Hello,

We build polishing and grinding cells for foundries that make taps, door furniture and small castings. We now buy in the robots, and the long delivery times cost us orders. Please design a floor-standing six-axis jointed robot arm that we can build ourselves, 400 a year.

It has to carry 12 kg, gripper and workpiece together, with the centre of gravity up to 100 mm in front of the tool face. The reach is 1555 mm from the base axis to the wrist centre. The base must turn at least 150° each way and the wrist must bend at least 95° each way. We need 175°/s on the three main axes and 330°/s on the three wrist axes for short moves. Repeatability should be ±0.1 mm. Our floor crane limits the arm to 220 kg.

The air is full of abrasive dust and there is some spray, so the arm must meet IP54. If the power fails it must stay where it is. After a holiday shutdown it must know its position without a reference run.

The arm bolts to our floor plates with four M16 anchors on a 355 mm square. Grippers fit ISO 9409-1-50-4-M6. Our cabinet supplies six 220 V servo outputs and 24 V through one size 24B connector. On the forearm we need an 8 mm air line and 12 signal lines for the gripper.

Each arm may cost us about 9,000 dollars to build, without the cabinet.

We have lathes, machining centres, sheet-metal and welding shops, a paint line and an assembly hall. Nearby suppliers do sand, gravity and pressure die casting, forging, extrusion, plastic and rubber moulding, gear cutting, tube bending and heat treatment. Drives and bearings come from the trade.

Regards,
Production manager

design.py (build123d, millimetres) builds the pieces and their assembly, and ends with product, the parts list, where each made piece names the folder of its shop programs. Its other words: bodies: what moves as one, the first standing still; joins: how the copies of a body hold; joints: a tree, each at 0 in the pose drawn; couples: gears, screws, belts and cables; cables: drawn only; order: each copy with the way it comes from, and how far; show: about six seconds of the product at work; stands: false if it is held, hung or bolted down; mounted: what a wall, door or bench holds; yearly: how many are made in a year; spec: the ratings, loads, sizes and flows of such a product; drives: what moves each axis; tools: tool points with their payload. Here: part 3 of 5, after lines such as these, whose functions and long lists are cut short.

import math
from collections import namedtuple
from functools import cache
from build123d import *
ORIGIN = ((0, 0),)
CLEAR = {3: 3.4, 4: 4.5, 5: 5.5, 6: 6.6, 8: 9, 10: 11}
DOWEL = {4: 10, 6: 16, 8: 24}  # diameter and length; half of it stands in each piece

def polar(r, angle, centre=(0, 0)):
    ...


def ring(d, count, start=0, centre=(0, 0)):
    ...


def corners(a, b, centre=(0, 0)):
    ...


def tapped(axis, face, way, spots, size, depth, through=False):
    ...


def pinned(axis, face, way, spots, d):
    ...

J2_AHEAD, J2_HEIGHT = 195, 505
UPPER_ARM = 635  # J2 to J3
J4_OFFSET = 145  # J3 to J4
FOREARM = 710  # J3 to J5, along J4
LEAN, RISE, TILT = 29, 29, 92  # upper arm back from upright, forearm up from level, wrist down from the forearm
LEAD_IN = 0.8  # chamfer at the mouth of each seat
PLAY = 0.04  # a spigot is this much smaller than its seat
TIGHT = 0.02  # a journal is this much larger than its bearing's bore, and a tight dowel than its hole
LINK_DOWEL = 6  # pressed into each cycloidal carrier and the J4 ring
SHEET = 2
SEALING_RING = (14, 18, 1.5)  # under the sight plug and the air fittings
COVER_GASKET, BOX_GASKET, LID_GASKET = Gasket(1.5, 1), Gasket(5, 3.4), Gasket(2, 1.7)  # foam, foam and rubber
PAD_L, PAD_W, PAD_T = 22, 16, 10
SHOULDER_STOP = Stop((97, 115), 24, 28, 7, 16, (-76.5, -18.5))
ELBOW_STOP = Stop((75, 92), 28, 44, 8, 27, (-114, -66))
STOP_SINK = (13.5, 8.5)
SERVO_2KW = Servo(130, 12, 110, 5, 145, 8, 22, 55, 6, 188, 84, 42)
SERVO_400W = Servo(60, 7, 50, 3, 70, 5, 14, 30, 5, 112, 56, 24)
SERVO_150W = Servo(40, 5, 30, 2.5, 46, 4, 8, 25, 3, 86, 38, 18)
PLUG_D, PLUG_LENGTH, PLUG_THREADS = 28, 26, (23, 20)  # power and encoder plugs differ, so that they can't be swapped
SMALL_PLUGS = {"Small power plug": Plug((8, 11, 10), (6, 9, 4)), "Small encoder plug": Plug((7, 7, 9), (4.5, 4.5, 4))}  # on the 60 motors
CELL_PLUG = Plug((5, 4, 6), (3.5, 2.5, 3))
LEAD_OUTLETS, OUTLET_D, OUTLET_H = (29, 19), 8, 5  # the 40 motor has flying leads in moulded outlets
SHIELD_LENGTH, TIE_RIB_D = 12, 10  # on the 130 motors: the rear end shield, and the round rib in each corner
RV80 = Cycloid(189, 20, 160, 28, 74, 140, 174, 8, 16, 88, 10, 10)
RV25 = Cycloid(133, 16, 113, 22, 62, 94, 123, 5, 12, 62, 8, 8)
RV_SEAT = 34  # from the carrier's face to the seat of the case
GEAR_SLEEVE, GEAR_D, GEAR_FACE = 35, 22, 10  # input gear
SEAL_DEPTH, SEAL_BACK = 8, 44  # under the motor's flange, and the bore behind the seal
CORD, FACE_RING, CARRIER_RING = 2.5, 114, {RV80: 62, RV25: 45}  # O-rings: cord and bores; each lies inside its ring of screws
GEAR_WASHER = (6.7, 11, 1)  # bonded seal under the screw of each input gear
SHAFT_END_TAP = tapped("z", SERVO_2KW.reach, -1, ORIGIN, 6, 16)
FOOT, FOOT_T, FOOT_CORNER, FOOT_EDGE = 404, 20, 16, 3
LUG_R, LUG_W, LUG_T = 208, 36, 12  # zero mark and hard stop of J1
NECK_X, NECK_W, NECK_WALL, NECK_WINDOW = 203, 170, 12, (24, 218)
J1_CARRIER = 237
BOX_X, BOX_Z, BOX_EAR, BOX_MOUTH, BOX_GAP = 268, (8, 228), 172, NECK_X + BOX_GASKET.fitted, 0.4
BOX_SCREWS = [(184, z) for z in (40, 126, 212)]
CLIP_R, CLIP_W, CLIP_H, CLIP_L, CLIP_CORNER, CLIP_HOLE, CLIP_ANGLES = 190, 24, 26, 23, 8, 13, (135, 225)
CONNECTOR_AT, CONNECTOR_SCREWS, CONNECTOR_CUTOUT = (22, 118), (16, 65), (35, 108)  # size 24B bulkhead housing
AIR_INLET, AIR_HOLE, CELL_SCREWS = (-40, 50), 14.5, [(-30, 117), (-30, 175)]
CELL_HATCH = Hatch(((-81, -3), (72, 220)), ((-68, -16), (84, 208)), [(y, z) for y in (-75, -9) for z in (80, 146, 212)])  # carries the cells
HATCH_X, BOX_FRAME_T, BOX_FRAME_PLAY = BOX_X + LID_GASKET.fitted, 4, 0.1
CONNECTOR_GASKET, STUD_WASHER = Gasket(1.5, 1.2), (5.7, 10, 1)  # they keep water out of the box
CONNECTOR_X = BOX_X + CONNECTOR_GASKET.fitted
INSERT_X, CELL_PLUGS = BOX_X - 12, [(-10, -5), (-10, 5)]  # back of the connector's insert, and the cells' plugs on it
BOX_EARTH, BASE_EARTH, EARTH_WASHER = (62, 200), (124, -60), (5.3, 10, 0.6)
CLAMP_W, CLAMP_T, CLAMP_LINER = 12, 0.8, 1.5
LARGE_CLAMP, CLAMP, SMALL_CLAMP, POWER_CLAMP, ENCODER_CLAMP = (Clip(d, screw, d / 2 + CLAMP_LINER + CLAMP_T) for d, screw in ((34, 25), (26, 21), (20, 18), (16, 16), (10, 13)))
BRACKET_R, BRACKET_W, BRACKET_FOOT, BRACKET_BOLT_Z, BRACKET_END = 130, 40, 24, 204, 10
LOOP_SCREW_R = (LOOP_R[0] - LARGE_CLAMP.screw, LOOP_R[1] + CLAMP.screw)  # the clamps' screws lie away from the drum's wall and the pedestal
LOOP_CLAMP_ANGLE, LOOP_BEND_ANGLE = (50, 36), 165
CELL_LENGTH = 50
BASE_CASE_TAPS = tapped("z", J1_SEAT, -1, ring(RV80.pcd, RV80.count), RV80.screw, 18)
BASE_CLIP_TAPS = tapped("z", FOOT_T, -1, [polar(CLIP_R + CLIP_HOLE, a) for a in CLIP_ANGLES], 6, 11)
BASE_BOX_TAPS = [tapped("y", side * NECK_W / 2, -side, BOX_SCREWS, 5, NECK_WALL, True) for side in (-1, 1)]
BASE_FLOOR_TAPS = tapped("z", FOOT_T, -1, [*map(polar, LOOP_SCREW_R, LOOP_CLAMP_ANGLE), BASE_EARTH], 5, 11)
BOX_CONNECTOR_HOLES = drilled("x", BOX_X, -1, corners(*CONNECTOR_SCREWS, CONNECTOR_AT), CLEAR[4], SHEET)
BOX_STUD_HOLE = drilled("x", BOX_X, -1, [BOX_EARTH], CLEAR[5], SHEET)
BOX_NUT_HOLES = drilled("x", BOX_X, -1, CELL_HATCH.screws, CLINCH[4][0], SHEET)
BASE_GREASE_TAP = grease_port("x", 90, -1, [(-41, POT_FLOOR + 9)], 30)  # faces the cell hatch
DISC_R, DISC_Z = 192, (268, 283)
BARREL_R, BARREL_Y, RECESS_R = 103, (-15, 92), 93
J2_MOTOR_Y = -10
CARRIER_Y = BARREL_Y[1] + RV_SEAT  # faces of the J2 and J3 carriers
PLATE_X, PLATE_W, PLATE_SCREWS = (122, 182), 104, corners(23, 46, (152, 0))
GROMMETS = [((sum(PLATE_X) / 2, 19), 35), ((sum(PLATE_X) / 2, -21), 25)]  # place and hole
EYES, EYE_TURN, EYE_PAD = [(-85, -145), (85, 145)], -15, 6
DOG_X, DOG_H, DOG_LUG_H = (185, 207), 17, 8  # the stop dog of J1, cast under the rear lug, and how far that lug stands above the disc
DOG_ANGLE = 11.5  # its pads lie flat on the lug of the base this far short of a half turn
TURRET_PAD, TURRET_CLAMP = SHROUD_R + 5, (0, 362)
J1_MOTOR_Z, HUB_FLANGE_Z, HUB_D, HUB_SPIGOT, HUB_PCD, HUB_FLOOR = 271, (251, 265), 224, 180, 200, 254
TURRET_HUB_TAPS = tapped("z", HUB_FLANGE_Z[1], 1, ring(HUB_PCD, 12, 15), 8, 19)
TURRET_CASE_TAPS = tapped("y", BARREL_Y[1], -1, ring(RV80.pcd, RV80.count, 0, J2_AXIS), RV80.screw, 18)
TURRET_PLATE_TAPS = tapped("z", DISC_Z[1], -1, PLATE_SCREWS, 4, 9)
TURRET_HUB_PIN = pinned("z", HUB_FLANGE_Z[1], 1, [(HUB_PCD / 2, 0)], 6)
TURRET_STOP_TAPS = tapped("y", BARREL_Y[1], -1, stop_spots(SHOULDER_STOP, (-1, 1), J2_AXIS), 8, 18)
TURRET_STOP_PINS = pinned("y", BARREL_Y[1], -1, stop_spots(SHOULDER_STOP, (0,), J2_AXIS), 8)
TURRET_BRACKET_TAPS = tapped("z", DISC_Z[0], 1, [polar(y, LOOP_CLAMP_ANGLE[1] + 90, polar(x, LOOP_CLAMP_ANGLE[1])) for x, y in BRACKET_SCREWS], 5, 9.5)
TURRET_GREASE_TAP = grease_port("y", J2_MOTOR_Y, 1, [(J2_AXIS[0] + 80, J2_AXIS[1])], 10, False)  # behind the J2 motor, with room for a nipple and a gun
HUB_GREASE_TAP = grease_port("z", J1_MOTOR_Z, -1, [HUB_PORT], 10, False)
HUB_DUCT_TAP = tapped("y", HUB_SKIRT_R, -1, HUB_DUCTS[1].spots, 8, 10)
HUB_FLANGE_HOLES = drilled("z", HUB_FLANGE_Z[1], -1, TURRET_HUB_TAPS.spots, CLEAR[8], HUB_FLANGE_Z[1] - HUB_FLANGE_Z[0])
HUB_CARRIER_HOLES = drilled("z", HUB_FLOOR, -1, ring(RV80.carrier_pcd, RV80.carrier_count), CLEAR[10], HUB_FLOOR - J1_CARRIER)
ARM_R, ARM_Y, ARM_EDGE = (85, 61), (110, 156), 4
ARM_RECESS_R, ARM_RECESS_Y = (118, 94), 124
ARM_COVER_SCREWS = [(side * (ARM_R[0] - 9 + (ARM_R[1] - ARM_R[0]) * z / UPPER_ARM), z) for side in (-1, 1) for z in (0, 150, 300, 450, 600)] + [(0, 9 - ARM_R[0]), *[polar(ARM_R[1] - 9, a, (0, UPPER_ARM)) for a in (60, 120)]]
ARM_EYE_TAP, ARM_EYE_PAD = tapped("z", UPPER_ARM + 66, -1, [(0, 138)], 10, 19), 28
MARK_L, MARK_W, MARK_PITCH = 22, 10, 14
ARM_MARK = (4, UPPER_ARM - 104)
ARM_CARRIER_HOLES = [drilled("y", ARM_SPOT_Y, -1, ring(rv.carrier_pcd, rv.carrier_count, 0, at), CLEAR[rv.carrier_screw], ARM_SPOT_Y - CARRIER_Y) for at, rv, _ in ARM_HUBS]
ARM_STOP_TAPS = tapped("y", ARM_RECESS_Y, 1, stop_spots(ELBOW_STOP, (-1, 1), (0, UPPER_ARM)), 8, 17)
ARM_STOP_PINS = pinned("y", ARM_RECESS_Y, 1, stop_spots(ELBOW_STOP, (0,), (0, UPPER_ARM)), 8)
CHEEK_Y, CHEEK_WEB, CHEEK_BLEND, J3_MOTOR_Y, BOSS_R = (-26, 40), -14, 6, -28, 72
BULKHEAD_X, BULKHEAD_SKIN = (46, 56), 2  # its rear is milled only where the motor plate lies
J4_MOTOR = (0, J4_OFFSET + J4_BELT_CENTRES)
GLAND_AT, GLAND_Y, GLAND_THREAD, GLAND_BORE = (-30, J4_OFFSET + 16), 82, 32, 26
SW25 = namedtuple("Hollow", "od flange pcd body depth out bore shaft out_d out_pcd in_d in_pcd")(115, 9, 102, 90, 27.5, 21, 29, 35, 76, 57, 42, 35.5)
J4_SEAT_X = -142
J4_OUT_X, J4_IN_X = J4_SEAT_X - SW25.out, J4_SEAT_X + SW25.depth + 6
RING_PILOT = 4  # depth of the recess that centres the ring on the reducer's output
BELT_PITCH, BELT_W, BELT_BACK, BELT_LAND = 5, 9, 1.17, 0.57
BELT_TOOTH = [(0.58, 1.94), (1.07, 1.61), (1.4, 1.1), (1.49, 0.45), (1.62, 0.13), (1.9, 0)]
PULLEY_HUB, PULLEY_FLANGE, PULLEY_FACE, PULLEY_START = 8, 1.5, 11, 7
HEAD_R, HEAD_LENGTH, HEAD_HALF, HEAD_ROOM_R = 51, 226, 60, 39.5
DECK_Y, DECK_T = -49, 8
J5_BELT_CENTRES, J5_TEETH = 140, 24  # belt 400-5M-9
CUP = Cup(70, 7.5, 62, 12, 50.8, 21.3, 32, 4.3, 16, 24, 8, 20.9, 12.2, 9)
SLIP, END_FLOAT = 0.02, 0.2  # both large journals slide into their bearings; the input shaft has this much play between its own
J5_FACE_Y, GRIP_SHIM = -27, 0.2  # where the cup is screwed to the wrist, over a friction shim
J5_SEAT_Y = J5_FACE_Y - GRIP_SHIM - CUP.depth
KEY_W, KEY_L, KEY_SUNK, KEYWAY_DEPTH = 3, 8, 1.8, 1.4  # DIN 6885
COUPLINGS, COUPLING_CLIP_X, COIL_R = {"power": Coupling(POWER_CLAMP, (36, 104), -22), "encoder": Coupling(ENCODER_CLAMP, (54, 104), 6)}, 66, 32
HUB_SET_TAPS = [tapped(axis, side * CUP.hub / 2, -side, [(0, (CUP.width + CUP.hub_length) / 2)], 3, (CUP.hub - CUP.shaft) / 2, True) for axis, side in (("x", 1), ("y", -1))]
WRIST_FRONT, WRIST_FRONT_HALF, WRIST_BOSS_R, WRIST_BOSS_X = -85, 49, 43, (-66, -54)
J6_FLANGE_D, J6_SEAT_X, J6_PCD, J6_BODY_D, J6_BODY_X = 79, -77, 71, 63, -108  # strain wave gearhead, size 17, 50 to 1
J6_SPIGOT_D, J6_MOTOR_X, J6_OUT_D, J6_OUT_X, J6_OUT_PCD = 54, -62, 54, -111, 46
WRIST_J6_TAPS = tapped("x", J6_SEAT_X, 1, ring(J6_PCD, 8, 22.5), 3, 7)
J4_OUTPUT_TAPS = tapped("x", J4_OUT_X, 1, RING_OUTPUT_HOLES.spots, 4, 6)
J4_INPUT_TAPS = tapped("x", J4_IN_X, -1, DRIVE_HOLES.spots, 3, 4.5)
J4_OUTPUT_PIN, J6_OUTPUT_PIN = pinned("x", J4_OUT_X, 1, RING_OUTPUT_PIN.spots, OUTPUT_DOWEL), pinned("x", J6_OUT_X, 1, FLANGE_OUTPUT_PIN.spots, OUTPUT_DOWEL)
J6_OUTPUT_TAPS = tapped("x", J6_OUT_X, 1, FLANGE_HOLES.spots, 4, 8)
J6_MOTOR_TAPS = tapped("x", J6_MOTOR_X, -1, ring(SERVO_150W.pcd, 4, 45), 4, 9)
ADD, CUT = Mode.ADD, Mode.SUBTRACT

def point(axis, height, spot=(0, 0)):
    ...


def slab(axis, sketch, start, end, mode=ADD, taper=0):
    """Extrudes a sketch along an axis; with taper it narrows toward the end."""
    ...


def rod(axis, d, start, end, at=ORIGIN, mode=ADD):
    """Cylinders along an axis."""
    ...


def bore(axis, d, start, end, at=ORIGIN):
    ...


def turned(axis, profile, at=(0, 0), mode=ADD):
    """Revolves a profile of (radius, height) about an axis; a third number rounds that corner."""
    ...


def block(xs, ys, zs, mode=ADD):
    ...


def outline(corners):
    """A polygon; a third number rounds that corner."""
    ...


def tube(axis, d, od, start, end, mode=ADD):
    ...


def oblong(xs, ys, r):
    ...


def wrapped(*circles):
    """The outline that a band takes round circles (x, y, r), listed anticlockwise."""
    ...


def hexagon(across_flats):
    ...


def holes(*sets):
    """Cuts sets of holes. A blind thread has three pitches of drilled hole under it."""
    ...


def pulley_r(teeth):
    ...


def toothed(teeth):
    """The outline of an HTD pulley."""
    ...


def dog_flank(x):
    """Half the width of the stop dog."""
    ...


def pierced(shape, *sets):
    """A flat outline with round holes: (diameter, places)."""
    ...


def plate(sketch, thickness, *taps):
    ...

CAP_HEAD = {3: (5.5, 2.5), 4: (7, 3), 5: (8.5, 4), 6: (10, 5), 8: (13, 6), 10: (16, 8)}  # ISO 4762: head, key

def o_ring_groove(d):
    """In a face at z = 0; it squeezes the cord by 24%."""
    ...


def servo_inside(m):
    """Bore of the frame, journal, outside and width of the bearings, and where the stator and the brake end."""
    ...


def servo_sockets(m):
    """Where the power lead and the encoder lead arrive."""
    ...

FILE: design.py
def make_servo_frame(m):
    half, (room, journal, bearing, width, _, _) = m.side / 2, servo_inside(m)
    flat = min(0.32 * m.side, m.pcd / math.sqrt(8) - CAP_HEAD[m.screw][0] / 2 - 0.5)
    quarter = [(half, flat, m.side / 40), (flat, flat, m.side / 40), (flat, half, m.side / 40)]
    section = [(x * c - y * s, x * s + y * c, r) for c, s in ((1, 0), (0, 1), (-1, 0), (0, -1)) for x, y, r in quarter]
    with BuildPart() as frame:
        slab("z", outline(section), -m.flange, -m.body)
        if m.side == SERVO_2KW.side:
            turned("z", [(half - 3, -m.flange), (m.side, -m.flange), (m.side, -m.flange - 22), (half + 14, -m.flange - 22), (half - 3, -m.flange - 10)], mode=CUT)  # the front shield is round
            seam = SHIELD_LENGTH - m.body
            rod("z", TIE_RIB_D, -m.flange - 12, seam, corners(flat - 0.5, flat - 0.5))
            slab("z", oblong((-m.side, m.side), (-m.side, m.side), 1) - outline([(0.99 * x, 0.99 * y, r) for x, y, r in section]), seam, seam - 0.6, CUT)
            _, y, z = servo_sockets(m)[0]
            slab("y", oblong((-20, 20), (z - 20, z + 20), 3), 1 - half, y + 3)
            slab("y", oblong((-17, 17), (z - 17, z + 17), 3), y + 3, y)
            rod("y", 5, y, y - 2, corners(13.5, 13.5, (0, z)))  # screws of the socket
            rod("y", PLUG_THREADS[0], y, y - 10, [(0, z)])
        elif m == SERVO_150W:
            for _, y, z in servo_sockets(m):
                rod("y", OUTLET_D, 1 - half, y, [(0, z)])
        else:
            for (_, y, z), plug in zip(servo_sockets(m), SMALL_PLUGS.values()):
                for (a, b, _), end, mode in ((plug.body, 1 - half, ADD), (plug.tongue, y + plug.tongue[2], CUT)):
                    block((-a, a), (y, end), (z - b, z + b), mode)
        slab("z", oblong((-half, half), (-half, half), max(5, round(m.side / 13))), 0, -m.flange)
        rod("z", m.pilot - PLAY, 0, m.spigot)
        bore("z", CLEAR[m.screw], 0, -m.flange, ring(m.pcd, 4, 45))
        bore("z", room, -width - 4, width + 4 - m.body)
        bore("z", bearing, -1, 1 - m.body)
        bore("z", journal + 1, m.spigot, -m.body)
        if m.side == SERVO_2KW.side:
            o_ring_groove(FACE_RING)
    return frame.part


def make_servo_stator(m):
    room, _, _, width, end, _ = servo_inside(m)
    turns = 0.06 * m.body  # the end windings
    with BuildPart() as stator:
        turned("z", [(0.25 * m.side, -width - 6), (0.46 * room, -width - 6, 1), (0.46 * room, -width - 6 - turns), (room / 2, -width - 6 - turns), (room / 2, end + turns), (0.46 * room, end + turns), (0.46 * room, end, 1), (0.25 * m.side, end)])
    return stator.part


def make_servo_brake(m):
    """Springs clamp the rotor's disc until 24 V lifts the armature."""
    room, journal, _, _, start, end = servo_inside(m)
    with BuildPart() as brake:
        tube("z", journal + 3, room, start - 2, end)
        bore("z", 0.8 * room + 1, start - 4.7, start - 8.3)
    return brake.part


def make_servo_bearings(m):
    _, journal, bearing, width, _, _ = servo_inside(m)
    with BuildPart() as bearings:
        for z in (-1 - width, 1 - m.body):
            tube("z", journal + 0.06, bearing, z, z + width)
    return bearings.part


def make_servo_rotor(m):
    room, journal, _, width, end, _ = servo_inside(m)
    with BuildPart() as rotor:
        rod("z", m.shaft - 0.02, 0, m.reach)
        rod("z", journal, 1, 0.5 - m.body)
        rod("z", journal + 2, -width - 1.1, width + 1.1 - m.body)
        rod("z", 0.5 * m.side - 1.2, -width - 6 - 0.06 * m.body, end + 0.06 * m.body)  # magnets
        rod("z", 0.8 * room, end - 5, end - 8)  # brake disc
        rod("z", m.shaft / 2, 0.5 - m.body, -m.body - 6)
        rod("z", 0.4 * m.cap, -m.body - 6, -m.body - 7.5)  # code disc
        block((0, m.shaft / 2 + 0.4 * m.key), (-m.key / 2 + 0.01, m.key / 2 - 0.01), (m.spigot + 5, m.reach - 2))  # parallel key, DIN 6885
        if m.side == SERVO_2KW.side:
            holes(SHAFT_END_TAP)
    return rotor.part


def make_servo_cap(m):
    end = -m.body - m.cap_length
    with BuildPart() as cap:
        turned("z", [(0, -m.body), (m.cap / 2, -m.body), (m.cap / 2, end + m.cap_length / 2), (m.cap / 2 - 1, end + m.cap_length / 2), (m.cap / 2 - 1, end, 1.5), (0, end)])
        if m.side == SERVO_2KW.side:
            _, y, z = servo_sockets(m)[1]
            slab("z", oblong((-19, 19), (y, 0), 2), -m.body, end)
            rod("y", PLUG_THREADS[1], y, y - 10, [(0, z)])
            bore("z", 9, end, end + 5, ring(m.cap - 6, 4, 45))  # notches, with the heads of the cap's screws
            rod("z", 5, end + 2, end + 5, ring(m.cap - 8, 4, 45))
        bore("z", m.cap - 8, -m.body, end + (8 if m.side == SERVO_2KW.side else 3))
    return cap.part


def make_servo_encoder(m):
    """The encoder's board, with its sensor over the code disc."""
    with BuildPart() as board:
        rod("z", m.cap - 8, -m.body - 10, -m.body - 11.6)
        block((0.08 * m.cap, 0.2 * m.cap), (-3, 3), (-m.body - 10, -m.body - 8.3))
        block((-5, 5), (-5, 5), (-m.body - 11.6, -m.body - 13))
    return board.part


def make_motor_plug(thread):
    with BuildPart() as plug:
        turned("z", [(0, 0), (PLUG_D / 2, 0), (PLUG_D / 2, 12), (PLUG_D / 2 - 0.6, 12.6), (PLUG_D / 2 - 0.6, PLUG_LENGTH, 2), (0, PLUG_LENGTH)])
        bore("z", thread, 0, 11)
    return plug.part


def make_small_plug(size):
    with BuildPart() as plug:
        for (a, b, height), way, grip in ((size.body, 1, 0), (size.tongue, -1, TIGHT)):
            block((-a - grip, a + grip), (-b - grip, b + grip), (0, way * height))
        chamfer(plug.faces().sort_by(Axis.Z)[-1].edges(), 0.8)
    return plug.part

def make_coupling(c):
    """A round plug and its socket, mated."""
    (front, rear), r, nut = c.x, c.clip.d / 2, COUPLING_CLIP_X + CLAMP_W
    with BuildPart() as pair:
        turned("x", [(0, front), (3.5, front), (r, front + 5), (r, nut), (r - 1, nut), (r - 1, nut + 1), (r, nut + 1), (r, rear - 5), (3.5, rear), (0, rear)], (HEAD_HALF + c.clip.rise, c.z))
    return pair.part


# ---- cycloidal reducers: the face of the carrier lies on z = 0 and looks up
def carrier_taps(rv):
    return tapped("z", 0, -1, ring(rv.carrier_pcd, rv.carrier_count), rv.carrier_screw, 22)


def carrier_pin(rv):
    return pinned("z", 0, -1, [polar(rv.carrier_pcd / 2, 180 / rv.carrier_count)], LINK_DOWEL)


def make_cycloid_case(rv):
    end = -RV_SEAT - rv.spigot
    with BuildPart() as case:
        turned("z", [(0, -6), (rv.body / 2, -6), (rv.body / 2, rv.flange - RV_SEAT), (rv.od / 2, rv.flange - RV_SEAT, 1), (rv.od / 2, -RV_SEAT), ((rv.body - PLAY) / 2, -RV_SEAT),
                     ((rv.body - PLAY) / 2, end + 1), (rv.body / 2 - 1, end), (0, end)])
        bore("z", rv.carrier + 1, 0, -20)
        bore("z", rv.carrier + 1, end, end + 14)
        bore("z", rv.carrier - 12, 0, end)  # the pin ring, in which the discs roll
        bore("z", CLEAR[rv.screw], rv.flange - RV_SEAT, -RV_SEAT, ring(rv.pcd, rv.count))
        tube("z", rv.body - 4, rv.body + 2, -RV_SEAT - 8, -RV_SEAT - 11.4, CUT)  # groove of the O-ring
    return case.part


def make_cycloid_bearing(rv):
    """One of the two angular contact bearings that carry the joint."""
    with BuildPart() as bearing:
        tube("z", rv.carrier - 16 + 0.06, rv.carrier + 1, 0, 12)
    return bearing.part


def make_cycloid_carrier(rv):
    end, r = -RV_SEAT - rv.spigot + 1.9, (rv.carrier - PLAY) / 2
    wheel = (rv.carrier - GEAR_D - 24) / 4
    with BuildPart() as carrier:
        turned("z", [(19, 0), (r - 0.5, 0), (r, -0.5), (r, -7.9), (rv.carrier / 2 - 8, -7.9), (rv.carrier / 2 - 8, end), (r, end), (r, -rv.length), (19, -rv.length)])
        bore("z", rv.carrier - 20, -rv.length, GEAR_FACE + 1 - rv.length)
        rod("z", 2 * wheel, GEAR_FACE + 1 - rv.length, -rv.length, ring(GEAR_D + 1 + 2 * wheel, 3))  # the spur gears on the three crankshafts
        holes(carrier_taps(rv), carrier_pin(rv))
        o_ring_groove(CARRIER_RING[rv])
    return carrier.part


def make_input_gear(reach):
    """Keyed to the motor's shaft, and held by a screw into its end."""
    m = SERVO_2KW
    with BuildPart() as gear:
        turned("z", [(0, 6), (GEAR_SLEEVE / 2, 6), (GEAR_SLEEVE / 2, m.reach + 1), (GEAR_SLEEVE / 2 - 2, m.reach + 4), (GEAR_D / 2 - 3, m.reach + 4), (GEAR_D / 2 - 3, reach - GEAR_FACE), (0, reach - GEAR_FACE)])
        slab("z", outline([polar(r, 30 * k + a) for k in range(12) for r, a in ((GEAR_D / 2 - 3, -9), (GEAR_D / 2, -3), (GEAR_D / 2, 3), (GEAR_D / 2 - 3, 9))]), reach - GEAR_FACE, reach)
        bore("z", m.shaft, 6, m.reach)
        block((0, m.shaft / 2 + 0.45 * m.key), (-m.key / 2, m.key / 2), (6, m.reach - 1), CUT)
        bore("z", CLEAR[6], m.reach, reach)
    return gear.part


# ---- strain wave units, each in the coordinates of its joint
def make_j4_unit_housing():
    with BuildPart() as case:
        rod("x", SW25.body - PLAY, J4_OUT_X + RING_PILOT + 1, J4_SEAT_X + SW25.depth)
        chamfer(case.edges().filter_by(GeomType.CIRCLE), LEAD_IN)
        rod("x", SW25.od, J4_SEAT_X, J4_SEAT_X - SW25.flange)
        bore("x", CLEAR[4], J4_SEAT_X, J4_SEAT_X - SW25.flange, ring(SW25.pcd, 12))
        bore("x", SW25.out_d + 0.9, J4_SEAT_X - 2, J4_OUT_X)  # the output turns in here, on crossed rollers
        bore("x", SW25.shaft + 0.9, J4_OUT_X, J4_IN_X)
    return case.part


def make_j4_unit_output():
    with BuildPart() as output:
        tube("x", SW25.shaft + 0.9, SW25.out_d - SLIP, J4_OUT_X, J4_SEAT_X - 2.3)
        holes(J4_OUTPUT_TAPS, J4_OUTPUT_PIN)
    return output.part


def make_j4_unit_input():
    with BuildPart() as shaft:
        tube("x", SW25.bore, SW25.shaft, J4_OUT_X + 1, J4_IN_X)
        tube("x", SW25.bore, SW25.in_d - PLAY, J4_SEAT_X + SW25.depth + 0.4, J4_IN_X)
        bore("x", 3, J4_IN_X, J4_IN_X - J4_INPUT_TAPS.depth, J4_INPUT_TAPS.spots)
    return shaft.part


# The three parts of the J5 cup set have the seat of the circular spline at z = 0; their fine teeth are drawn smooth
def make_circular_spline():
    with BuildPart() as spline:
        rod("z", CUP.od - SLIP, 0, CUP.width)
        chamfer(spline.edges().filter_by(GeomType.CIRCLE), 0.7)
        bore("z", CUP.teeth_d + 0.1, 0, CUP.width)
        bore("z", 3.5, 0, CUP.width, ring(CUP.pcd, CUP.count))
    return spline.part


def make_flexspline():
    r, t, low, boss = CUP.teeth_d / 2 - 0.2, 0.6, -CUP.depth, CUP.boss / 2
    outside = [(CUP.bore / 2, low), (boss, low), (boss, low + t / 2), (r - 4 * t, low + t / 2), (r - t / 2, low + 4 * t), (r - t / 2, -t), (r, 0), (r, CUP.width)]
    inside = [(r - 1.5 * t, CUP.width), (r - 1.5 * t, low + 4.5 * t), (r - 4.5 * t, low + 1.5 * t), (boss, low + 1.5 * t), (boss, low + CUP.boss_t), (CUP.bore / 2, low + CUP.boss_t)]
    with BuildPart() as cup:
        turned("z", outside + inside)
        bore("z", 3.5, low, low + CUP.boss_t, ring(CUP.boss_pcd, CUP.boss_count))
    return cup.part


def make_friction_shim():
    with BuildPart() as shim:
        tube("z", CUP.bore + 0.2, CUP.boss, 0, GRIP_SHIM)
        bore("z", 3.5, 0, GRIP_SHIM, ring(CUP.boss_pcd, CUP.boss_count))
    return shim.part


def make_wave_generator():
    ball, pitch = 0.07 * CUP.teeth_d, 0.82 * CUP.teeth_d
    with BuildPart() as plug:
        rod("z", 0.95 * CUP.teeth_d, 0, CUP.width - 0.3)
        tube("z", pitch - 0.8 * ball, pitch + 0.8 * ball, CUP.width / 2, CUP.width, CUT)  # between the races of its bearing
        rod("z", CUP.hub, 0, CUP.hub_length)
        bore("z", CUP.shaft, 0, CUP.hub_length)
        block((-KEY_W / 2, KEY_W / 2), (0, CUP.shaft / 2 + KEYWAY_DEPTH), (0, CUP.hub_length), CUT)
        for h in HUB_SET_TAPS:
            bore(h.axis, h.d, h.face, 0, h.spots)
    return plug.part


def make_j6_unit_housing():
    m = SERVO_150W
    with BuildPart() as case:
        turned("x", [(0, J6_BODY_X), (J6_BODY_D / 2, J6_BODY_X), (J6_BODY_D / 2, WRIST_FRONT), (J6_FLANGE_D / 2, WRIST_FRONT), (J6_FLANGE_D / 2, J6_SEAT_X), ((J6_SPIGOT_D - PLAY) / 2, J6_SEAT_X),
                     ((J6_SPIGOT_D - PLAY) / 2, J6_MOTOR_X - 0.5), (J6_SPIGOT_D / 2 - 0.5, J6_MOTOR_X), (0, J6_MOTOR_X)])
        bore("x", J6_OUT_D + 0.9, J6_BODY_X, J6_OUT_X + 19.3)
        bore("x", m.pilot, J6_MOTOR_X, J6_MOTOR_X - m.spigot - 0.5)
        bore("x", 22.9, J6_MOTOR_X, J6_BODY_X)
        bore("x", CLEAR[3], WRIST_FRONT, J6_SEAT_X, WRIST_J6_TAPS.spots)
        holes(J6_MOTOR_TAPS)
    return case.part


def make_j6_unit_output():
    with BuildPart() as output:
        rod("x", J6_OUT_D - PLAY, J6_OUT_X, J6_OUT_X + 19)
        chamfer(output.edges().filter_by(GeomType.CIRCLE), 0.5)
        holes(J6_OUTPUT_TAPS, J6_OUTPUT_PIN)
    return output.part


def make_j6_unit_input():
    """The hub of the wave generator, in the motor's coordinates."""
    m = SERVO_150W
    with BuildPart() as hub:
        tube("z", m.shaft, 22, m.spigot + 0.5, J6_MOTOR_X - J6_OUT_X - 19.3)
        block((0, m.shaft / 2 + 0.45 * m.key), (-m.key / 2, m.key / 2), (0, 2 * m.reach), CUT)
    return hub.part


def make_motor_pulley(teeth):
    m, r, face = SERVO_400W, pulley_r(teeth), PULLEY_HUB + PULLEY_FLANGE
    with BuildPart() as pulley:
        slab("z", toothed(teeth), face, face + PULLEY_FACE)
        for z in (PULLEY_HUB, face + PULLEY_FACE):
            rod("z", round(2 * r + 5), z, z + PULLEY_FLANGE)
        rod("z", 2 * m.shaft, 0, PULLEY_HUB)
        bore("z", m.shaft, 0, m.reach)
        block((0, m.shaft / 2 + 0.45 * m.key), (-m.key / 2, m.key / 2), (0, m.reach), CUT)
        bore("x", 4, 0, m.shaft + 1, [(0, PULLEY_HUB / 2)])
    return pulley.part


def make_belt(teeth, centres):
    """Round two like pulleys, at the origin and at x = centres."""
    r = teeth * BELT_PITCH / (2 * math.pi)

    def along(s, out):
        lap, s = divmod(s, centres + math.pi * r)
        x, y = (s - centres / 2, r + out) if s < centres else polar(r + out, 90 - math.degrees((s - centres) / r), (centres / 2, 0))
        return (centres / 2 + x, y) if lap == 0 else (centres / 2 - x, -y)

    tooth = [(-u, depth) for u, depth in BELT_TOOTH[::-1]] + BELT_TOOTH
    inside = [along((k + 0.5) * BELT_PITCH + u, -BELT_LAND - depth) for k in range(teeth + 2 * centres // BELT_PITCH) for u, depth in tooth]
    with BuildPart() as belt:
        slab("z", wrapped((0, 0, r + BELT_BACK), (centres, 0, r + BELT_BACK)) - outline(inside), -BELT_W / 2, BELT_W / 2)
    return belt.part


# ---- fittings: each seats on z = 0
def make_main_connector():
    """Bulkhead housing, size 24B, with its two latch levers."""
    w, h = CONNECTOR_CUTOUT
    end = h / 2 + 3
    with BuildPart() as housing:
        slab("z", oblong((-21.5, 21.5), (-70, 70), 5), 0, 4)
        slab("z", oblong((-21.5, 21.5), (-end - 1, end + 1), 4), 4, 26)
        for side in (-1, 1):
            for xs in ((-23, -21.5), (21.5, 23)):
                slab("x", outline([(side * (end - back), *rest) for back, *rest in ((30, 10, 3), (0, 8, 3), (0, 33, 2), (12, 33, 2), (16, 22, 3), (30, 22, 3))]), *xs)
            block((-23, 23), (side * (end - 3), side * end), (30, 33))
        slab("z", oblong((1 - w / 2, w / 2 - 1), (1 - h / 2, h / 2 - 1), 2), 0, 27, CUT)
        bore("z", CLEAR[4], 0, 4, corners(*CONNECTOR_SCREWS))
    return housing.part


def make_connector_gasket():
    w, h = CONNECTOR_CUTOUT
    return plate(pierced(oblong((-21.5, 21.5), (-70, 70), 5) - oblong((-w / 2, w / 2), (-h / 2, h / 2), 2), (4, corners(*CONNECTOR_SCREWS))), CONNECTOR_GASKET.free)


def make_connector_insert():
    (w, h), (a, b, depth), back = CONNECTOR_CUTOUT, CELL_PLUG.tongue, INSERT_X - CONNECTOR_X
    with BuildPart() as insert:
        slab("z", oblong((1 - w / 2, w / 2 - 1), (1 - h / 2, h / 2 - 1), 2), back, 16)
        rod("z", 2.5, 16, 25, [(x, y) for x in (-10, 0, 10) for y in range(-40, 41, 16)])
        for x, y in CELL_PLUGS:
            block((x - a, x + a), (y - b, y + b), (back, back + depth), CUT)
    return insert.part


def make_cell():
    with BuildPart() as cell:
        rod("y", CLAMP.d, -CELL_LENGTH / 2, CELL_LENGTH / 2, [(-CLAMP.screw, CLAMP.rise)])
        fillet(cell.edges().filter_by(GeomType.CIRCLE), 1)
    return cell.part


def make_clamp(d, screw, rise):
    with BuildPart() as clamp:
        rod("y", 2 * rise - 0.2, -CLAMP_W / 2, CLAMP_W / 2, [(-screw, rise)])
        slab("z", outline([(-screw, -CLAMP_W / 2), (6, -CLAMP_W / 2, 4), (6, CLAMP_W / 2, 4), (-screw, CLAMP_W / 2)]), 0, 2 * CLAMP_T)
        bore("y", d, -CLAMP_W, CLAMP_W, [(-screw, rise)])
        bore("z", 5.3, 0, 2 * CLAMP_T)
    return clamp.part


def make_grommet(hole):
    """Slit at the side, with a hole that grips each lead; its lips pinch the plate."""
    lip, pinch = hole / 2 + 3.2, 0.15
    with BuildPart() as grommet:
        turned("z", [(0, -SHEET - 2.2), (lip, -SHEET - 2.2, 1), (lip, pinch - SHEET), (hole / 2, -SHEET), (hole / 2, 0), (lip, -pinch), (lip, 2.2, 1), (0, 2.2)])
        for d, at in leads_through(f"Grommet {hole}"):
            bore("z", d, -SHEET - 3, 3, [at])
    return grommet.part


def make_gland_insert():
    """Slit at the side, with a hole for each lead; the gland's nut squeezes it onto them."""
    with BuildPart() as insert:
        rod("z", GLAND_BORE, 2, 14)
        for d, at in leads_through("Gland insert"):
            bore("z", d, 2, 14, [at])
    return insert.part


def make_fitting(thread, tail, across_flats, profile, d=0):
    """A threaded tail, a hexagon, a turned head, and the bore through them."""
    with BuildPart() as fitting:
        rod("z", thread, -tail, 0)
        slab("z", hexagon(across_flats), 0, profile[0][1])
        turned("z", [(0, profile[0][1]), *profile, (0, profile[-1][1])])
        if d:
            bore("z", d, -tail, profile[-1][1])
    return fitting.part


def make_panel_nut(d, across_flats, height):
    with BuildPart() as nut:
        slab("z", hexagon(across_flats), 0, height)
        bore("z", d, 0, height)
    return nut.part


# ---- eye bolt DIN 580 M10
EYE_BOLT_D = 10  # thread, major diameter
EYE_BOLT_PITCH = 1.5  # thread pitch
EYE_BOLT_L = 17  # thread length below the collar
EYE_BOLT_COLLAR = 25  # collar diameter
EYE_BOLT_E = 8  # collar height
EYE_BOLT_OUTER = 45  # ring, outer diameter
EYE_BOLT_INNER = 25  # ring, inner diameter
EYE_BOLT_H = 45  # from the seat to the ring's top


def make_eye_bolt_bolt():
    wire = (EYE_BOLT_OUTER - EYE_BOLT_INNER) / 2
    middle = EYE_BOLT_H - EYE_BOLT_OUTER / 2
    with BuildPart() as bolt:
        Cylinder(EYE_BOLT_D / 2, EYE_BOLT_L, align=(Align.CENTER, Align.CENTER, Align.MAX))
        chamfer(bolt.faces().sort_by(Axis.Z)[0].edges(), EYE_BOLT_PITCH * 0.6)
        # the collar rises as a cone into the ring
        Cylinder(EYE_BOLT_COLLAR / 2, 0.45 * EYE_BOLT_E, align=(Align.CENTER, Align.CENTER, Align.MIN))
        with Locations((0, 0, 0.45 * EYE_BOLT_E)):
            Cone(0.49 * EYE_BOLT_COLLAR, 0.28 * wire, 0.55 * EYE_BOLT_E, align=(Align.CENTER, Align.CENTER, Align.MIN))
        with Locations(Location((0, 0, middle), (90, 0, 0))):
            Torus(EYE_BOLT_OUTER / 2 - wire / 2, wire / 2)
    return bolt.part


# ---- crimp ring terminal M5
RING_TERMINAL_HOLE = 5.3  # hole in the ring
RING_TERMINAL_B = 9.5  # ring's outer diameter
RING_TERMINAL_T = 0.8  # ring thickness
RING_TERMINAL_F = 7.3  # from the stud's axis to the sleeve
RING_TERMINAL_H = 10.5  # sleeve length
RING_TERMINAL_BARREL = 4.0  # barrel's outer diameter; its bore is BARREL - 2 T
RING_TERMINAL_BARRELL = 4.8  # barrel length
RING_TERMINAL_SLEEVE = 4.9  # sleeve diameter before crimping


def make_ring_terminal_terminal():
    with BuildPart() as terminal:
        with BuildSketch():
            Circle(RING_TERMINAL_B / 2)
            with Locations((RING_TERMINAL_F / 2 - 0.1, 0)):
                Rectangle(RING_TERMINAL_F - 0.2, 0.85 * RING_TERMINAL_BARREL)  # the neck, which runs into the barrel
            Circle(RING_TERMINAL_HOLE / 2, mode=Mode.SUBTRACT)
        extrude(amount=RING_TERMINAL_T)
        with BuildSketch(Plane.YZ.offset(RING_TERMINAL_F - 0.8)):
            with Locations((0, RING_TERMINAL_BARREL / 2)):
                Circle(RING_TERMINAL_BARREL / 2)
                Circle(RING_TERMINAL_BARREL / 2 - RING_TERMINAL_T, mode=Mode.SUBTRACT)
        extrude(amount=RING_TERMINAL_BARRELL)
    return terminal.part


def make_ring_terminal_sleeve():
    with BuildPart() as sleeve:
        with BuildSketch(Plane.YZ.offset(RING_TERMINAL_F)):
            with Locations((0, RING_TERMINAL_BARREL / 2)):
                Circle(RING_TERMINAL_SLEEVE / 2)
                Circle(RING_TERMINAL_BARREL / 2 + 0.03, mode=Mode.SUBTRACT)
        extrude(amount=RING_TERMINAL_H)
        fillet(sleeve.edges().filter_by(GeomType.CIRCLE).group_by(Axis.X)[-1].sort_by(SortBy.RADIUS)[-1], 0.2)
    return sleeve.part


# ---- screw plug DIN 908 M14 x 1.5
SCREW_PLUG_D = 14  # thread's major diameter
SCREW_PLUG_PITCH = 1.5  # thread pitch
SCREW_PLUG_L = 12  # length under the collar
SCREW_PLUG_COLLAR = 19  # collar diameter
SCREW_PLUG_C = 3  # collar thickness
SCREW_PLUG_S = 6  # hexagon across flats, socket or head
SCREW_PLUG_SOCKET = 7  # socket depth, 0 with a hexagon head
SCREW_PLUG_HEAD = 0  # hexagon head's height above the collar, 0 with a socket


def make_screw_plug_plug():
    with BuildPart() as plug:
        Cylinder(SCREW_PLUG_D / 2, SCREW_PLUG_L, align=(Align.CENTER, Align.CENTER, Align.MAX))
        chamfer(plug.edges().group_by(Axis.Z)[0], 0.7 * SCREW_PLUG_PITCH)
        with BuildSketch():  # the undercut where the thread runs out
            Circle(SCREW_PLUG_D / 2 + 1)
            Circle(SCREW_PLUG_D / 2 - 0.8 * SCREW_PLUG_PITCH, mode=Mode.SUBTRACT)
        extrude(amount=-1.5 * SCREW_PLUG_PITCH, mode=Mode.SUBTRACT)
        Cylinder(SCREW_PLUG_COLLAR / 2, SCREW_PLUG_C, align=(Align.CENTER, Align.CENTER, Align.MIN))
        chamfer(plug.edges().group_by(Axis.Z)[-1], 0.5)
        if SCREW_PLUG_HEAD:
            with BuildPart(mode=Mode.PRIVATE) as head:
                with BuildSketch(Plane.XY.offset(SCREW_PLUG_C)):
                    RegularPolygon(SCREW_PLUG_S / 2, 6, major_radius=False)
                extrude(amount=SCREW_PLUG_HEAD)
                with Locations((0, 0, SCREW_PLUG_C)):  # the corners are turned off at 30 degrees
                    Cone(SCREW_PLUG_S * 0.475 + 1.732 * SCREW_PLUG_HEAD, SCREW_PLUG_S * 0.475, SCREW_PLUG_HEAD, align=(Align.CENTER, Align.CENTER, Align.MIN), mode=Mode.INTERSECT)
            add(head.part)
        if SCREW_PLUG_SOCKET:
            with BuildSketch(Plane.XY.offset(SCREW_PLUG_C)):
                RegularPolygon(SCREW_PLUG_S / 2, 6, major_radius=False)
            extrude(amount=-SCREW_PLUG_SOCKET, mode=Mode.SUBTRACT)
    return plug.part


# ================================================================ where each copy stands, on which body, and when it goes in
X, Y, Z = Vector(1, 0, 0), Vector(0, 1, 0), Vector(0, 0, 1)
FLOOR = Location()
SHOULDER = Pos(-J2_AHEAD, 0, J2_HEIGHT)
ARM = SHOULDER * Rot(0, LEAN, 0)
ELBOW = ARM * Pos(0, 0, UPPER_ARM) * Rot(0, RISE - LEAN, 0)
J4 = ELBOW * Pos(0, 0, J4_OFFSET)
HEAD = J4 * Pos(-FOREARM, 0, 0)
WRIST = HEAD * Rot(0, -TILT, 0)
PLACES, BODIES, JOINS = {}, {"base": []}, []


def frame(origin, z, y):
    return Location(Plane(origin, x_dir=y.cross(z), z_dir=z))


def spot(place, p=(0, 0, 0)):
    return (place * Pos(p)).position


def toward(place, way=Z):
    return spot(place, way) - place.position


def put(piece, body, *places):
    """Adds copies of a piece to a body, and gives their names."""
    names = [f"{piece}-{len(PLACES.setdefault(piece, [])) + k + 1}" for k in range(len(places))]
    PLACES[piece] += places
    BODIES.setdefault(body, []).extend(names)
    return names


def step(names, way=None, travel=0):
    return {"put": names, "from": [round(v, 6) for v in way], "travel": travel} if way else {"put": names}


def group(name, steps, way, travel):
    return [{"group": name, "steps": steps}, step(["@" + name], way, travel)]


def held(names, by, how="press"):
    JOINS.extend([name, by, how] for name in names)
    return names


def over(link, h, lift=0):
    """Places over a set of holes, looking out of them."""
    return [link * Location(Plane(point(h.axis, h.face - h.way * lift, at), z_dir=point(h.axis, -h.way))) for at in h.spots]


# Cap screws are class 12.9, and every screw without a lock nut is set with thread locker.
# Those of the J1 motor and of the J4 drive pulley take a key with a shaft of 300 mm.
def screws(length, body, link, h, grip, head="Screw", travel=0):
    """Screws into tapped holes, through a grip of that thickness."""
    places = over(link, h, grip)
    return step(put(f"{head} M{h.d}x{length}", body, *places), toward(places[0]), travel or length + 2)


def servo(name, link, joint, place):
    fixed = [put(f"{name} {part}", link, place)[0] for part in ("frame", "stator", "bearings", "brake", "cap", "encoder")]
    return fixed + put(f"{name} rotor", f"{joint} rotor", place)


def cycloid(name, rv, joint, case_body, carrier_body, place, carrier, travel):
    """Its dowel is pressed in on the bench, with the back of the carrier on the anvil; then it goes into its seat."""
    unit = (put(f"{name} case", case_body, place) + put(f"{name} carrier", carrier_body, carrier) + put(f"{name} O-ring", case_body, place * Pos(0, 0, -RV_SEAT - 9.7))
            + put(f"{name} bearing", case_body, place * Pos(0, 0, -20), place * Pos(0, 0, 2 - RV_SEAT - rv.spigot)))
    return group(f"{joint} reducer", [step(unit), dowels(carrier_body, carrier, carrier_pin(rv), unit[1])], toward(place), travel)


def main_drive(name, m, link, joint, place, travel):
    """A large motor with its input gear goes in as one; then its screws and plugs."""
    reach = GEAR_REACH[joint]
    out = toward(place)
    steps = [step(servo(name, link, joint, place)), step(put(f"O-ring {FACE_RING}", link, place * Pos(0, 0, -0.26 * CORD)), out, 70),
             step(put(f"{joint} input gear", f"{joint} rotor", place), out, 60), step(put("Gear washer", f"{joint} rotor", place * Pos(0, 0, reach)), out, 5),
             screws(GEAR_SCREW[joint], f"{joint} rotor", place, SHAFT_END_TAP, reach + GEAR_WASHER[2] - m.reach)]
    plugs = [place * frame(at, -Y, Z) for at in servo_sockets(m)]
    return [*group(f"{joint} motor", steps, -out, travel), screws(25 if link == "turret" else 30, link, place, tapped("z", 0, 1, ring(m.pcd, 4, 45), m.screw, 0), m.flange),
            *[step(put(piece, link, plug), toward(plug), 14) for piece, plug in zip(("Motor plug", "Encoder plug"), plugs)]]


def small_plugs(name, m, link, place):
    """They come from the far side, and are then pushed home."""
    return [{"put": held(put(piece, link, place * frame(at, -Y, Z)), f"{name} frame-1"), "path": [toward(place, -Y) * 5, Y * 100]} for piece, at in zip(SMALL_PLUGS, servo_sockets(m))]


def dowels(body, link, h, by):
    places = over(link, h, -DOWEL[h.d] / 2)
    return step(held(put("Dowel" if h.d == 6 else f"Dowel {h.d}", body, *places), by), toward(places[0]), DOWEL[h.d])


def bearing(name, place, outer_body, inner_body):
    """Its outer ring, its inner ring and its balls."""
    return put(f"{name} outer ring", outer_body, place), put(f"{name} inner ring", inner_body, place), put(f"{name} balls", outer_body, place)


def stops(piece, stop, body, face, angles):
    """Two blocks on a face round their joint, each with its pad on the side away from the other."""
    steps = []
    for angle, side in zip(sorted(angles), (-1, 1)):
        place = face * Rot(0, 0, angle)
        block_name = put(piece, body, place)
        pad = place * Rot(0, 0, side * stop.span / 2) * frame((sum(stop.r) / 2, side * PAD_T / 2, stop.pad), Y * side, X)
        steps += [step(block_name, toward(face), 30), step(held(put("Stop pad", body, pad), block_name[0], "glue"), toward(face), 45)]
    return steps


def belt_drive(name, link, joint, place, travel):
    """A small motor on its slotted plate, with its pulley."""
    m, out, pulley = SERVO_400W, toward(place), place * Pos(0, 0, PULLEY_START)
    grub = pulley * frame((m.shaft / 2 + 0.4 * m.key + 5, 0, PULLEY_HUB / 2), X, Z)
    steps = [step(put(f"{joint} motor plate", link, place)), step(servo(name, link, joint, place), -out, 40), screws(12, link, place, tapped("z", 0, 1, ring(m.pcd, 4, 45), m.screw, 0), m.flange),
             step(put(f"{joint} motor pulley", f"{joint} rotor", pulley), out, 30), step(put("Set screw", f"{joint} rotor", grub), toward(grub), 8)]
    return group(f"{joint} motor", steps, out, travel)


def zero_mark(body, place):
    return [step(put("Zero mark", body, place), toward(place), 10), screws(6, body, place, tapped("z", 0, -1, ring(MARK_PITCH, 2), 3, 0), SHEET, "Button screw")]


def clamp(body, place, length, travel=40, piece="Clamp"):
    return [step(put(piece, body, place), toward(place), travel), screws(length, body, place, tapped("z", 0, -1, ORIGIN, 5, 0), 2 * CLAMP_T, "Button screw", travel)]


def earth_tag(body, place):
    """A ring terminal on a serrated washer, which bites through the paint."""
    tag = place * Pos(0, 0, EARTH_WASHER[2])
    return [step(put("Earth washer", body, place), toward(place), 8), step(put("Earth terminal", body, tag) + put("Earth sleeve", body, tag), toward(place), 8)]


def air_fitting(body, place):
    return [step(put("Sealing ring", body, place), toward(place), 5), step(put("Air fitting", body, place * Pos(0, 0, SEALING_RING[2])), toward(place), 22)]


def lock_nut(d, place, grip, body="base"):
    return step(put(f"Lock nut M{d}", body, place * Pos(0, 0, grip)), toward(place), 12)


def grease_plugs(body, link, h, travel=12):
    places = over(link, h)
    return step(put("Grease plug", body, *places), toward(places[0]), travel)


J1_MOTOR = frame((0, 0, J1_MOTOR_Z), -Z, -X)
J2_MOTOR = SHOULDER * frame((0, J2_MOTOR_Y, 0), Y, Z)
J3_MOTOR = ELBOW * frame((0, J3_MOTOR_Y, 0), Y, Z)
J4_SERVO = ELBOW * frame((BULKHEAD_X[1], *J4_MOTOR), X, Z)
J5_SERVO = HEAD * frame((J5_BELT_CENTRES, DECK_Y, 0), -Y, -X)
J6_SERVO = WRIST * frame((J6_MOTOR_X, 0, 0), -X, -Y)
J5_CUP, J5_CUP_TURNED = (link * frame((0, J5_SEAT_Y, 0), -Y, Z) for link in (HEAD, WRIST))
GLAND_FACE = GLAND_Y + LID_GASKET.fitted + SHEET
J1_REDUCER, J2_REDUCER, J3_REDUCER = Pos(0, 0, J1_CARRIER), SHOULDER * frame((0, CARRIER_Y, 0), Y, -Z), ELBOW * frame((0, CARRIER_Y, 0), Y, -Z)
J2_CARRIER, J3_CARRIER = (ARM * frame((0, CARRIER_Y, z), Y, -Z) for z in (0, UPPER_ARM))
GEAR_REACH = {"J1": J1_MOTOR_Z - J1_CARRIER + RV80.length, "J2": CARRIER_Y - RV80.length + GEAR_FACE - J2_MOTOR_Y, "J3": CARRIER_Y - RV25.length + GEAR_FACE - J3_MOTOR_Y}
GEAR_SCREW = {"J1": 65, "J2": 30, "J3": 60}
AHEAD, OUT = toward(J4, -X), toward(WRIST, -X)  # along the forearm, and toward the tool
O_RING_SUNK = Pos(0, 0, -0.26 * CORD)
EARTH_GRIP, ARM_EARTH = EARTH_WASHER[2] + RING_TERMINAL_T, ARM_COVER_SCREWS[1]
EARTH_TAGS = {"base": Pos(*BASE_EARTH, FOOT_T), "box": frame((BOX_X - SHEET, *BOX_EARTH), -X, -Y), "arm": ARM * frame((ARM_EARTH[0], ARM_Y[1] + SHEET, ARM_EARTH[1]), Y, Z) * Rot(0, 0, -110)}

def base_steps():
    connector, inlet, inside = frame((CONNECTOR_X, *CONNECTOR_AT), X, Z), frame((BOX_X, *AIR_INLET), X, Z), BOX_X - SHEET
    box = [step(put("Connector box", "base", FLOOR)), step(held(put("Clinch nut M4", "base", *[frame((inside, *at), -X, Z) for at in CELL_HATCH.screws]), "Connector box-1"), -X, 5),
           step(held(put("Box frame", "base", frame((BOX_MOUTH, 0, 0), X, Z)), "Connector box-1", "weld"), -X, 40), step(put("Connector gasket", "base", frame((BOX_X, *CONNECTOR_AT), X, Z)), X, 5),
           step(put("Main connector", "base", connector) + put("Connector insert", "base", connector), X, 20),
           screws(14, "base", FLOOR, BOX_CONNECTOR_HOLES._replace(d=4), 4 + CONNECTOR_GASKET.fitted), *[lock_nut(4, frame((inside, *at), -X, Z), 0) for at in BOX_CONNECTOR_HOLES.spots],
           *air_fitting("base", inlet), step(put("Panel nut", "base", frame((inside, *AIR_INLET), -X, Z)), -X, 20),
           step(put("Stud washer", "base", *over(FLOOR, BOX_STUD_HOLE)), X, 5), screws(12, "base", FLOOR, BOX_STUD_HOLE._replace(d=5), STUD_WASHER[2], "Button screw"),
           *earth_tag("base", EARTH_TAGS["box"]), lock_nut(5, EARTH_TAGS["box"], EARTH_GRIP)]
    studs = tapped("x", HATCH_X + SHEET, -1, CELL_SCREWS, 5, 0)
    hatch = [step(put("Cell hatch", "base", frame((HATCH_X, 0, 0), X, Z))), step(put("Stud washer", "base", *over(FLOOR, studs)), X, 5), screws(12, "base", FLOOR, studs, STUD_WASHER[2], "Button screw")]
    for k, at in enumerate(CELL_SCREWS):
        place, plug = frame((HATCH_X, *at), -X, -Z), connector * frame((*CELL_PLUGS[k], INSERT_X - CONNECTOR_X), -Z, Y)
        clip = put("Clamp", "base", place)
        hatch += [*group(f"cell {k + 1}", [step(clip), step(held(put("Backup cell", "base", place), clip[0], "clamp"), Z, 40)], -X, 20), lock_nut(5, place, 2 * CLAMP_T)]
        box.append(step(held(put("Small plug", "base", plug), "Connector insert-1"), -X, 8))
    (outer, inner), (a, b) = LOOP_SCREW_R, LOOP_CLAMP_ANGLE
    steps = [step(put("Base", "base", FLOOR)), grease_plugs("base", FLOOR, BASE_GREASE_TAP),
             step(put("Foot clip", "base", *[Rot(0, 0, angle) * Pos(CLIP_R, 0, FOOT_T) for angle in CLIP_ANGLES]), Z, 260), screws(10, "base", FLOOR, BASE_CLIP_TAPS, SHEET, "Button screw"),
             *clamp("base", Rot(0, 0, a) * frame((outer, 0, FOOT_T), Z, -Y), 10, 260, "Large clamp"), *clamp("base", Rot(0, 0, b) * Pos(inner, 0, FOOT_T), 10, 260),
             *earth_tag("base", EARTH_TAGS["base"]), screws(10, "base", FLOOR, BASE_FLOOR_TAPS._replace(spots=[BASE_EARTH]), EARTH_GRIP, "Button screw"),
             step(held(put("Box gasket", "base", frame((NECK_X, 0, 0), X, Z)), "Base-1", "glue"), X, 10), *group("box", box, X, 60)]
    for side, h in zip((-1, 1), BASE_BOX_TAPS):
        strip = frame((BOX_SCREWS[1][0], side * (NECK_W / 2 + SHEET), BOX_SCREWS[1][1]), Y * side, Z)
        steps += [step(put("Box strip", "base", strip), Y * side, 20), screws(12, "base", FLOOR, h, 2 * SHEET, "Button screw")]
    steps += [step(put("Hatch gasket", "base", frame((BOX_X, 0, 0), X, Z)), X, 5), *group("cell hatch", hatch, X, 40),
              screws(10, "base", FLOOR, BOX_NUT_HOLES._replace(d=4), LID_GASKET.fitted + SHEET, "Button screw")]
    return [*steps, step(held(put("Felt seal", "base", FLOOR), "Base-1", "glue"), Z, 10), *cycloid("Main reducer", RV80, "J1", "base", "turret", J1_REDUCER, J1_REDUCER, 120), screws(35, "base", FLOOR, BASE_CASE_TAPS, RV80.flange),
            step(put(f"O-ring {CARRIER_RING[RV80]}", "turret", J1_REDUCER * O_RING_SUNK), Z, 40)]


def turret_steps():
    hub = [step(put("Turret hub", "turret", FLOOR)), step(put("Duct plug", "turret", *over(FLOOR, HUB_DUCT_TAP)), Y, 40), grease_plugs("turret", FLOOR, HUB_GREASE_TAP)]
    bracket, dog_pad = Rot(0, 0, LOOP_CLAMP_ANGLE[1]), math.sqrt((sum(DOG_X) / 2) ** 2 + dog_flank(sum(DOG_X) / 2) ** 2 - (LUG_W / 2 + PAD_T) ** 2)
    outer, inner = Rot(0, 0, LOOP_CLAMP_ANGLE[0]) * frame((LOOP_SCREW_R[0], 0, DISC_Z[0]), -Z, Y), bracket * frame((BRACKET_R, 0, BRACKET_BOLT_Z), -X, -Y)
    pads = [Rot(0, 0, side * DOG_ANGLE) * frame((dog_pad, -side * (LUG_W + PAD_T) / 2, DISC_Z[0] - DOG_H / 2), Y * side, Z) for side in (-1, 1)]
    hanger = [step(put("Loop bracket", "turret", bracket)), *clamp("turret", inner, 12), lock_nut(5, inner * Rot(180, 0, 0), SHEET, "turret")]
    bench = [step(put("Turret", "turret", FLOOR)), dowels("turret", FLOOR, TURRET_HUB_PIN, "Turret-1"), *group("hub", hub, -Z, 20), screws(30, "turret", FLOOR, TURRET_HUB_TAPS, HUB_FLANGE_HOLES.depth),
             step(held(put("Input seal", "turret", frame((0, 0, HUB_FLOOR), -Z, X)), "Turret hub-1"), Z, 400), step(held(put("Stop pad", "turret", *pads), "Turret-1", "glue"), -Z, 20),
             *group("loop bracket", hanger, -Z, 40), screws(10, "turret", FLOOR, TURRET_BRACKET_TAPS, SHEET, "Button screw"), *clamp("turret", outer, 8, 40, "Large clamp")]
    halves = [step(put("Cable plate", "turret", Pos(0, 0, DISC_Z[1]))), *[step(held(put(f"Grommet {hole}", "turret", Pos(*at, DISC_Z[1] + SHEET)), "Cable plate-1", "clamp"), X, 25) for at, hole in GROMMETS],
              step(put("Cable plate", "turret", Pos(sum(PLATE_X), 0, DISC_Z[1] + SHEET) * Rot(0, 180, 0)), X, 25)]
    return [*group("turret", bench, Z, 90), screws(35, "turret", J1_REDUCER, carrier_taps(RV80), HUB_CARRIER_HOLES.depth),
            *group("cable plate", halves, Z, 20), screws(8, "turret", FLOOR, TURRET_PLATE_TAPS, SHEET, "Button screw"),
            *main_drive("2 kW motor", SERVO_2KW, "turret", "J1", J1_MOTOR, 480),
            step(put("Eye bolt", "turret", *[Pos(*at, DISC_Z[1] + EYE_PAD) * Rot(0, 0, EYE_TURN) for at in EYES]), Z, 20),
            *clamp("turret", frame((TURRET_CLAMP[0], TURRET_PAD, TURRET_CLAMP[1]), Y, X), 10),
            *cycloid("Main reducer", RV80, "J2", "turret", "upper arm", J2_REDUCER, J2_CARRIER, 60), screws(35, "turret", FLOOR, TURRET_CASE_TAPS, RV80.flange),
            dowels("turret", FLOOR, TURRET_STOP_PINS, "Turret-1"), *stops("Shoulder stop", SHOULDER_STOP, "turret", SHOULDER * frame((0, BARREL_Y[1], 0), Y, -Z), [-a for a in SHOULDER_STOP.angles]),
            screws(35, "turret", FLOOR, TURRET_STOP_TAPS, SHOULDER_STOP.height - STOP_SINK[1]),
            step(held(put("Input seal", "turret", J2_MOTOR * Pos(0, 0, SEAL_DEPTH)), "Turret-1"), -Y, 40), grease_plugs("turret", FLOOR, TURRET_GREASE_TAP),
            *main_drive("2 kW motor", SERVO_2KW, "turret", "J2", J2_MOTOR, 120)]


def arm_steps():
    return [step(put(f"O-ring {CARRIER_RING[RV80]}", "upper arm", J2_REDUCER * O_RING_SUNK), Y, 20),
            step(put("Upper arm", "upper arm", ARM), Y, 40), screws(35, "upper arm", J2_CARRIER, carrier_taps(RV80), ARM_CARRIER_HOLES[0].depth),
            dowels("upper arm", ARM, ARM_STOP_PINS, "Upper arm-1"), *stops("Elbow stop", ELBOW_STOP, "upper arm", ARM * frame((0, ARM_RECESS_Y, UPPER_ARM), -Y, Z), ELBOW_STOP.angles),
            screws(50, "upper arm", ARM, ARM_STOP_TAPS, ELBOW_STOP.height - STOP_SINK[1]), step(put("Eye bolt", "upper arm", ARM * Pos(*ARM_EYE_TAP.spots[0], ARM_EYE_TAP.face)), toward(ARM), 20),
            *zero_mark("upper arm", ARM * frame((ARM_MARK[0], ARM_Y[0], ARM_MARK[1]), -Y, Z))]
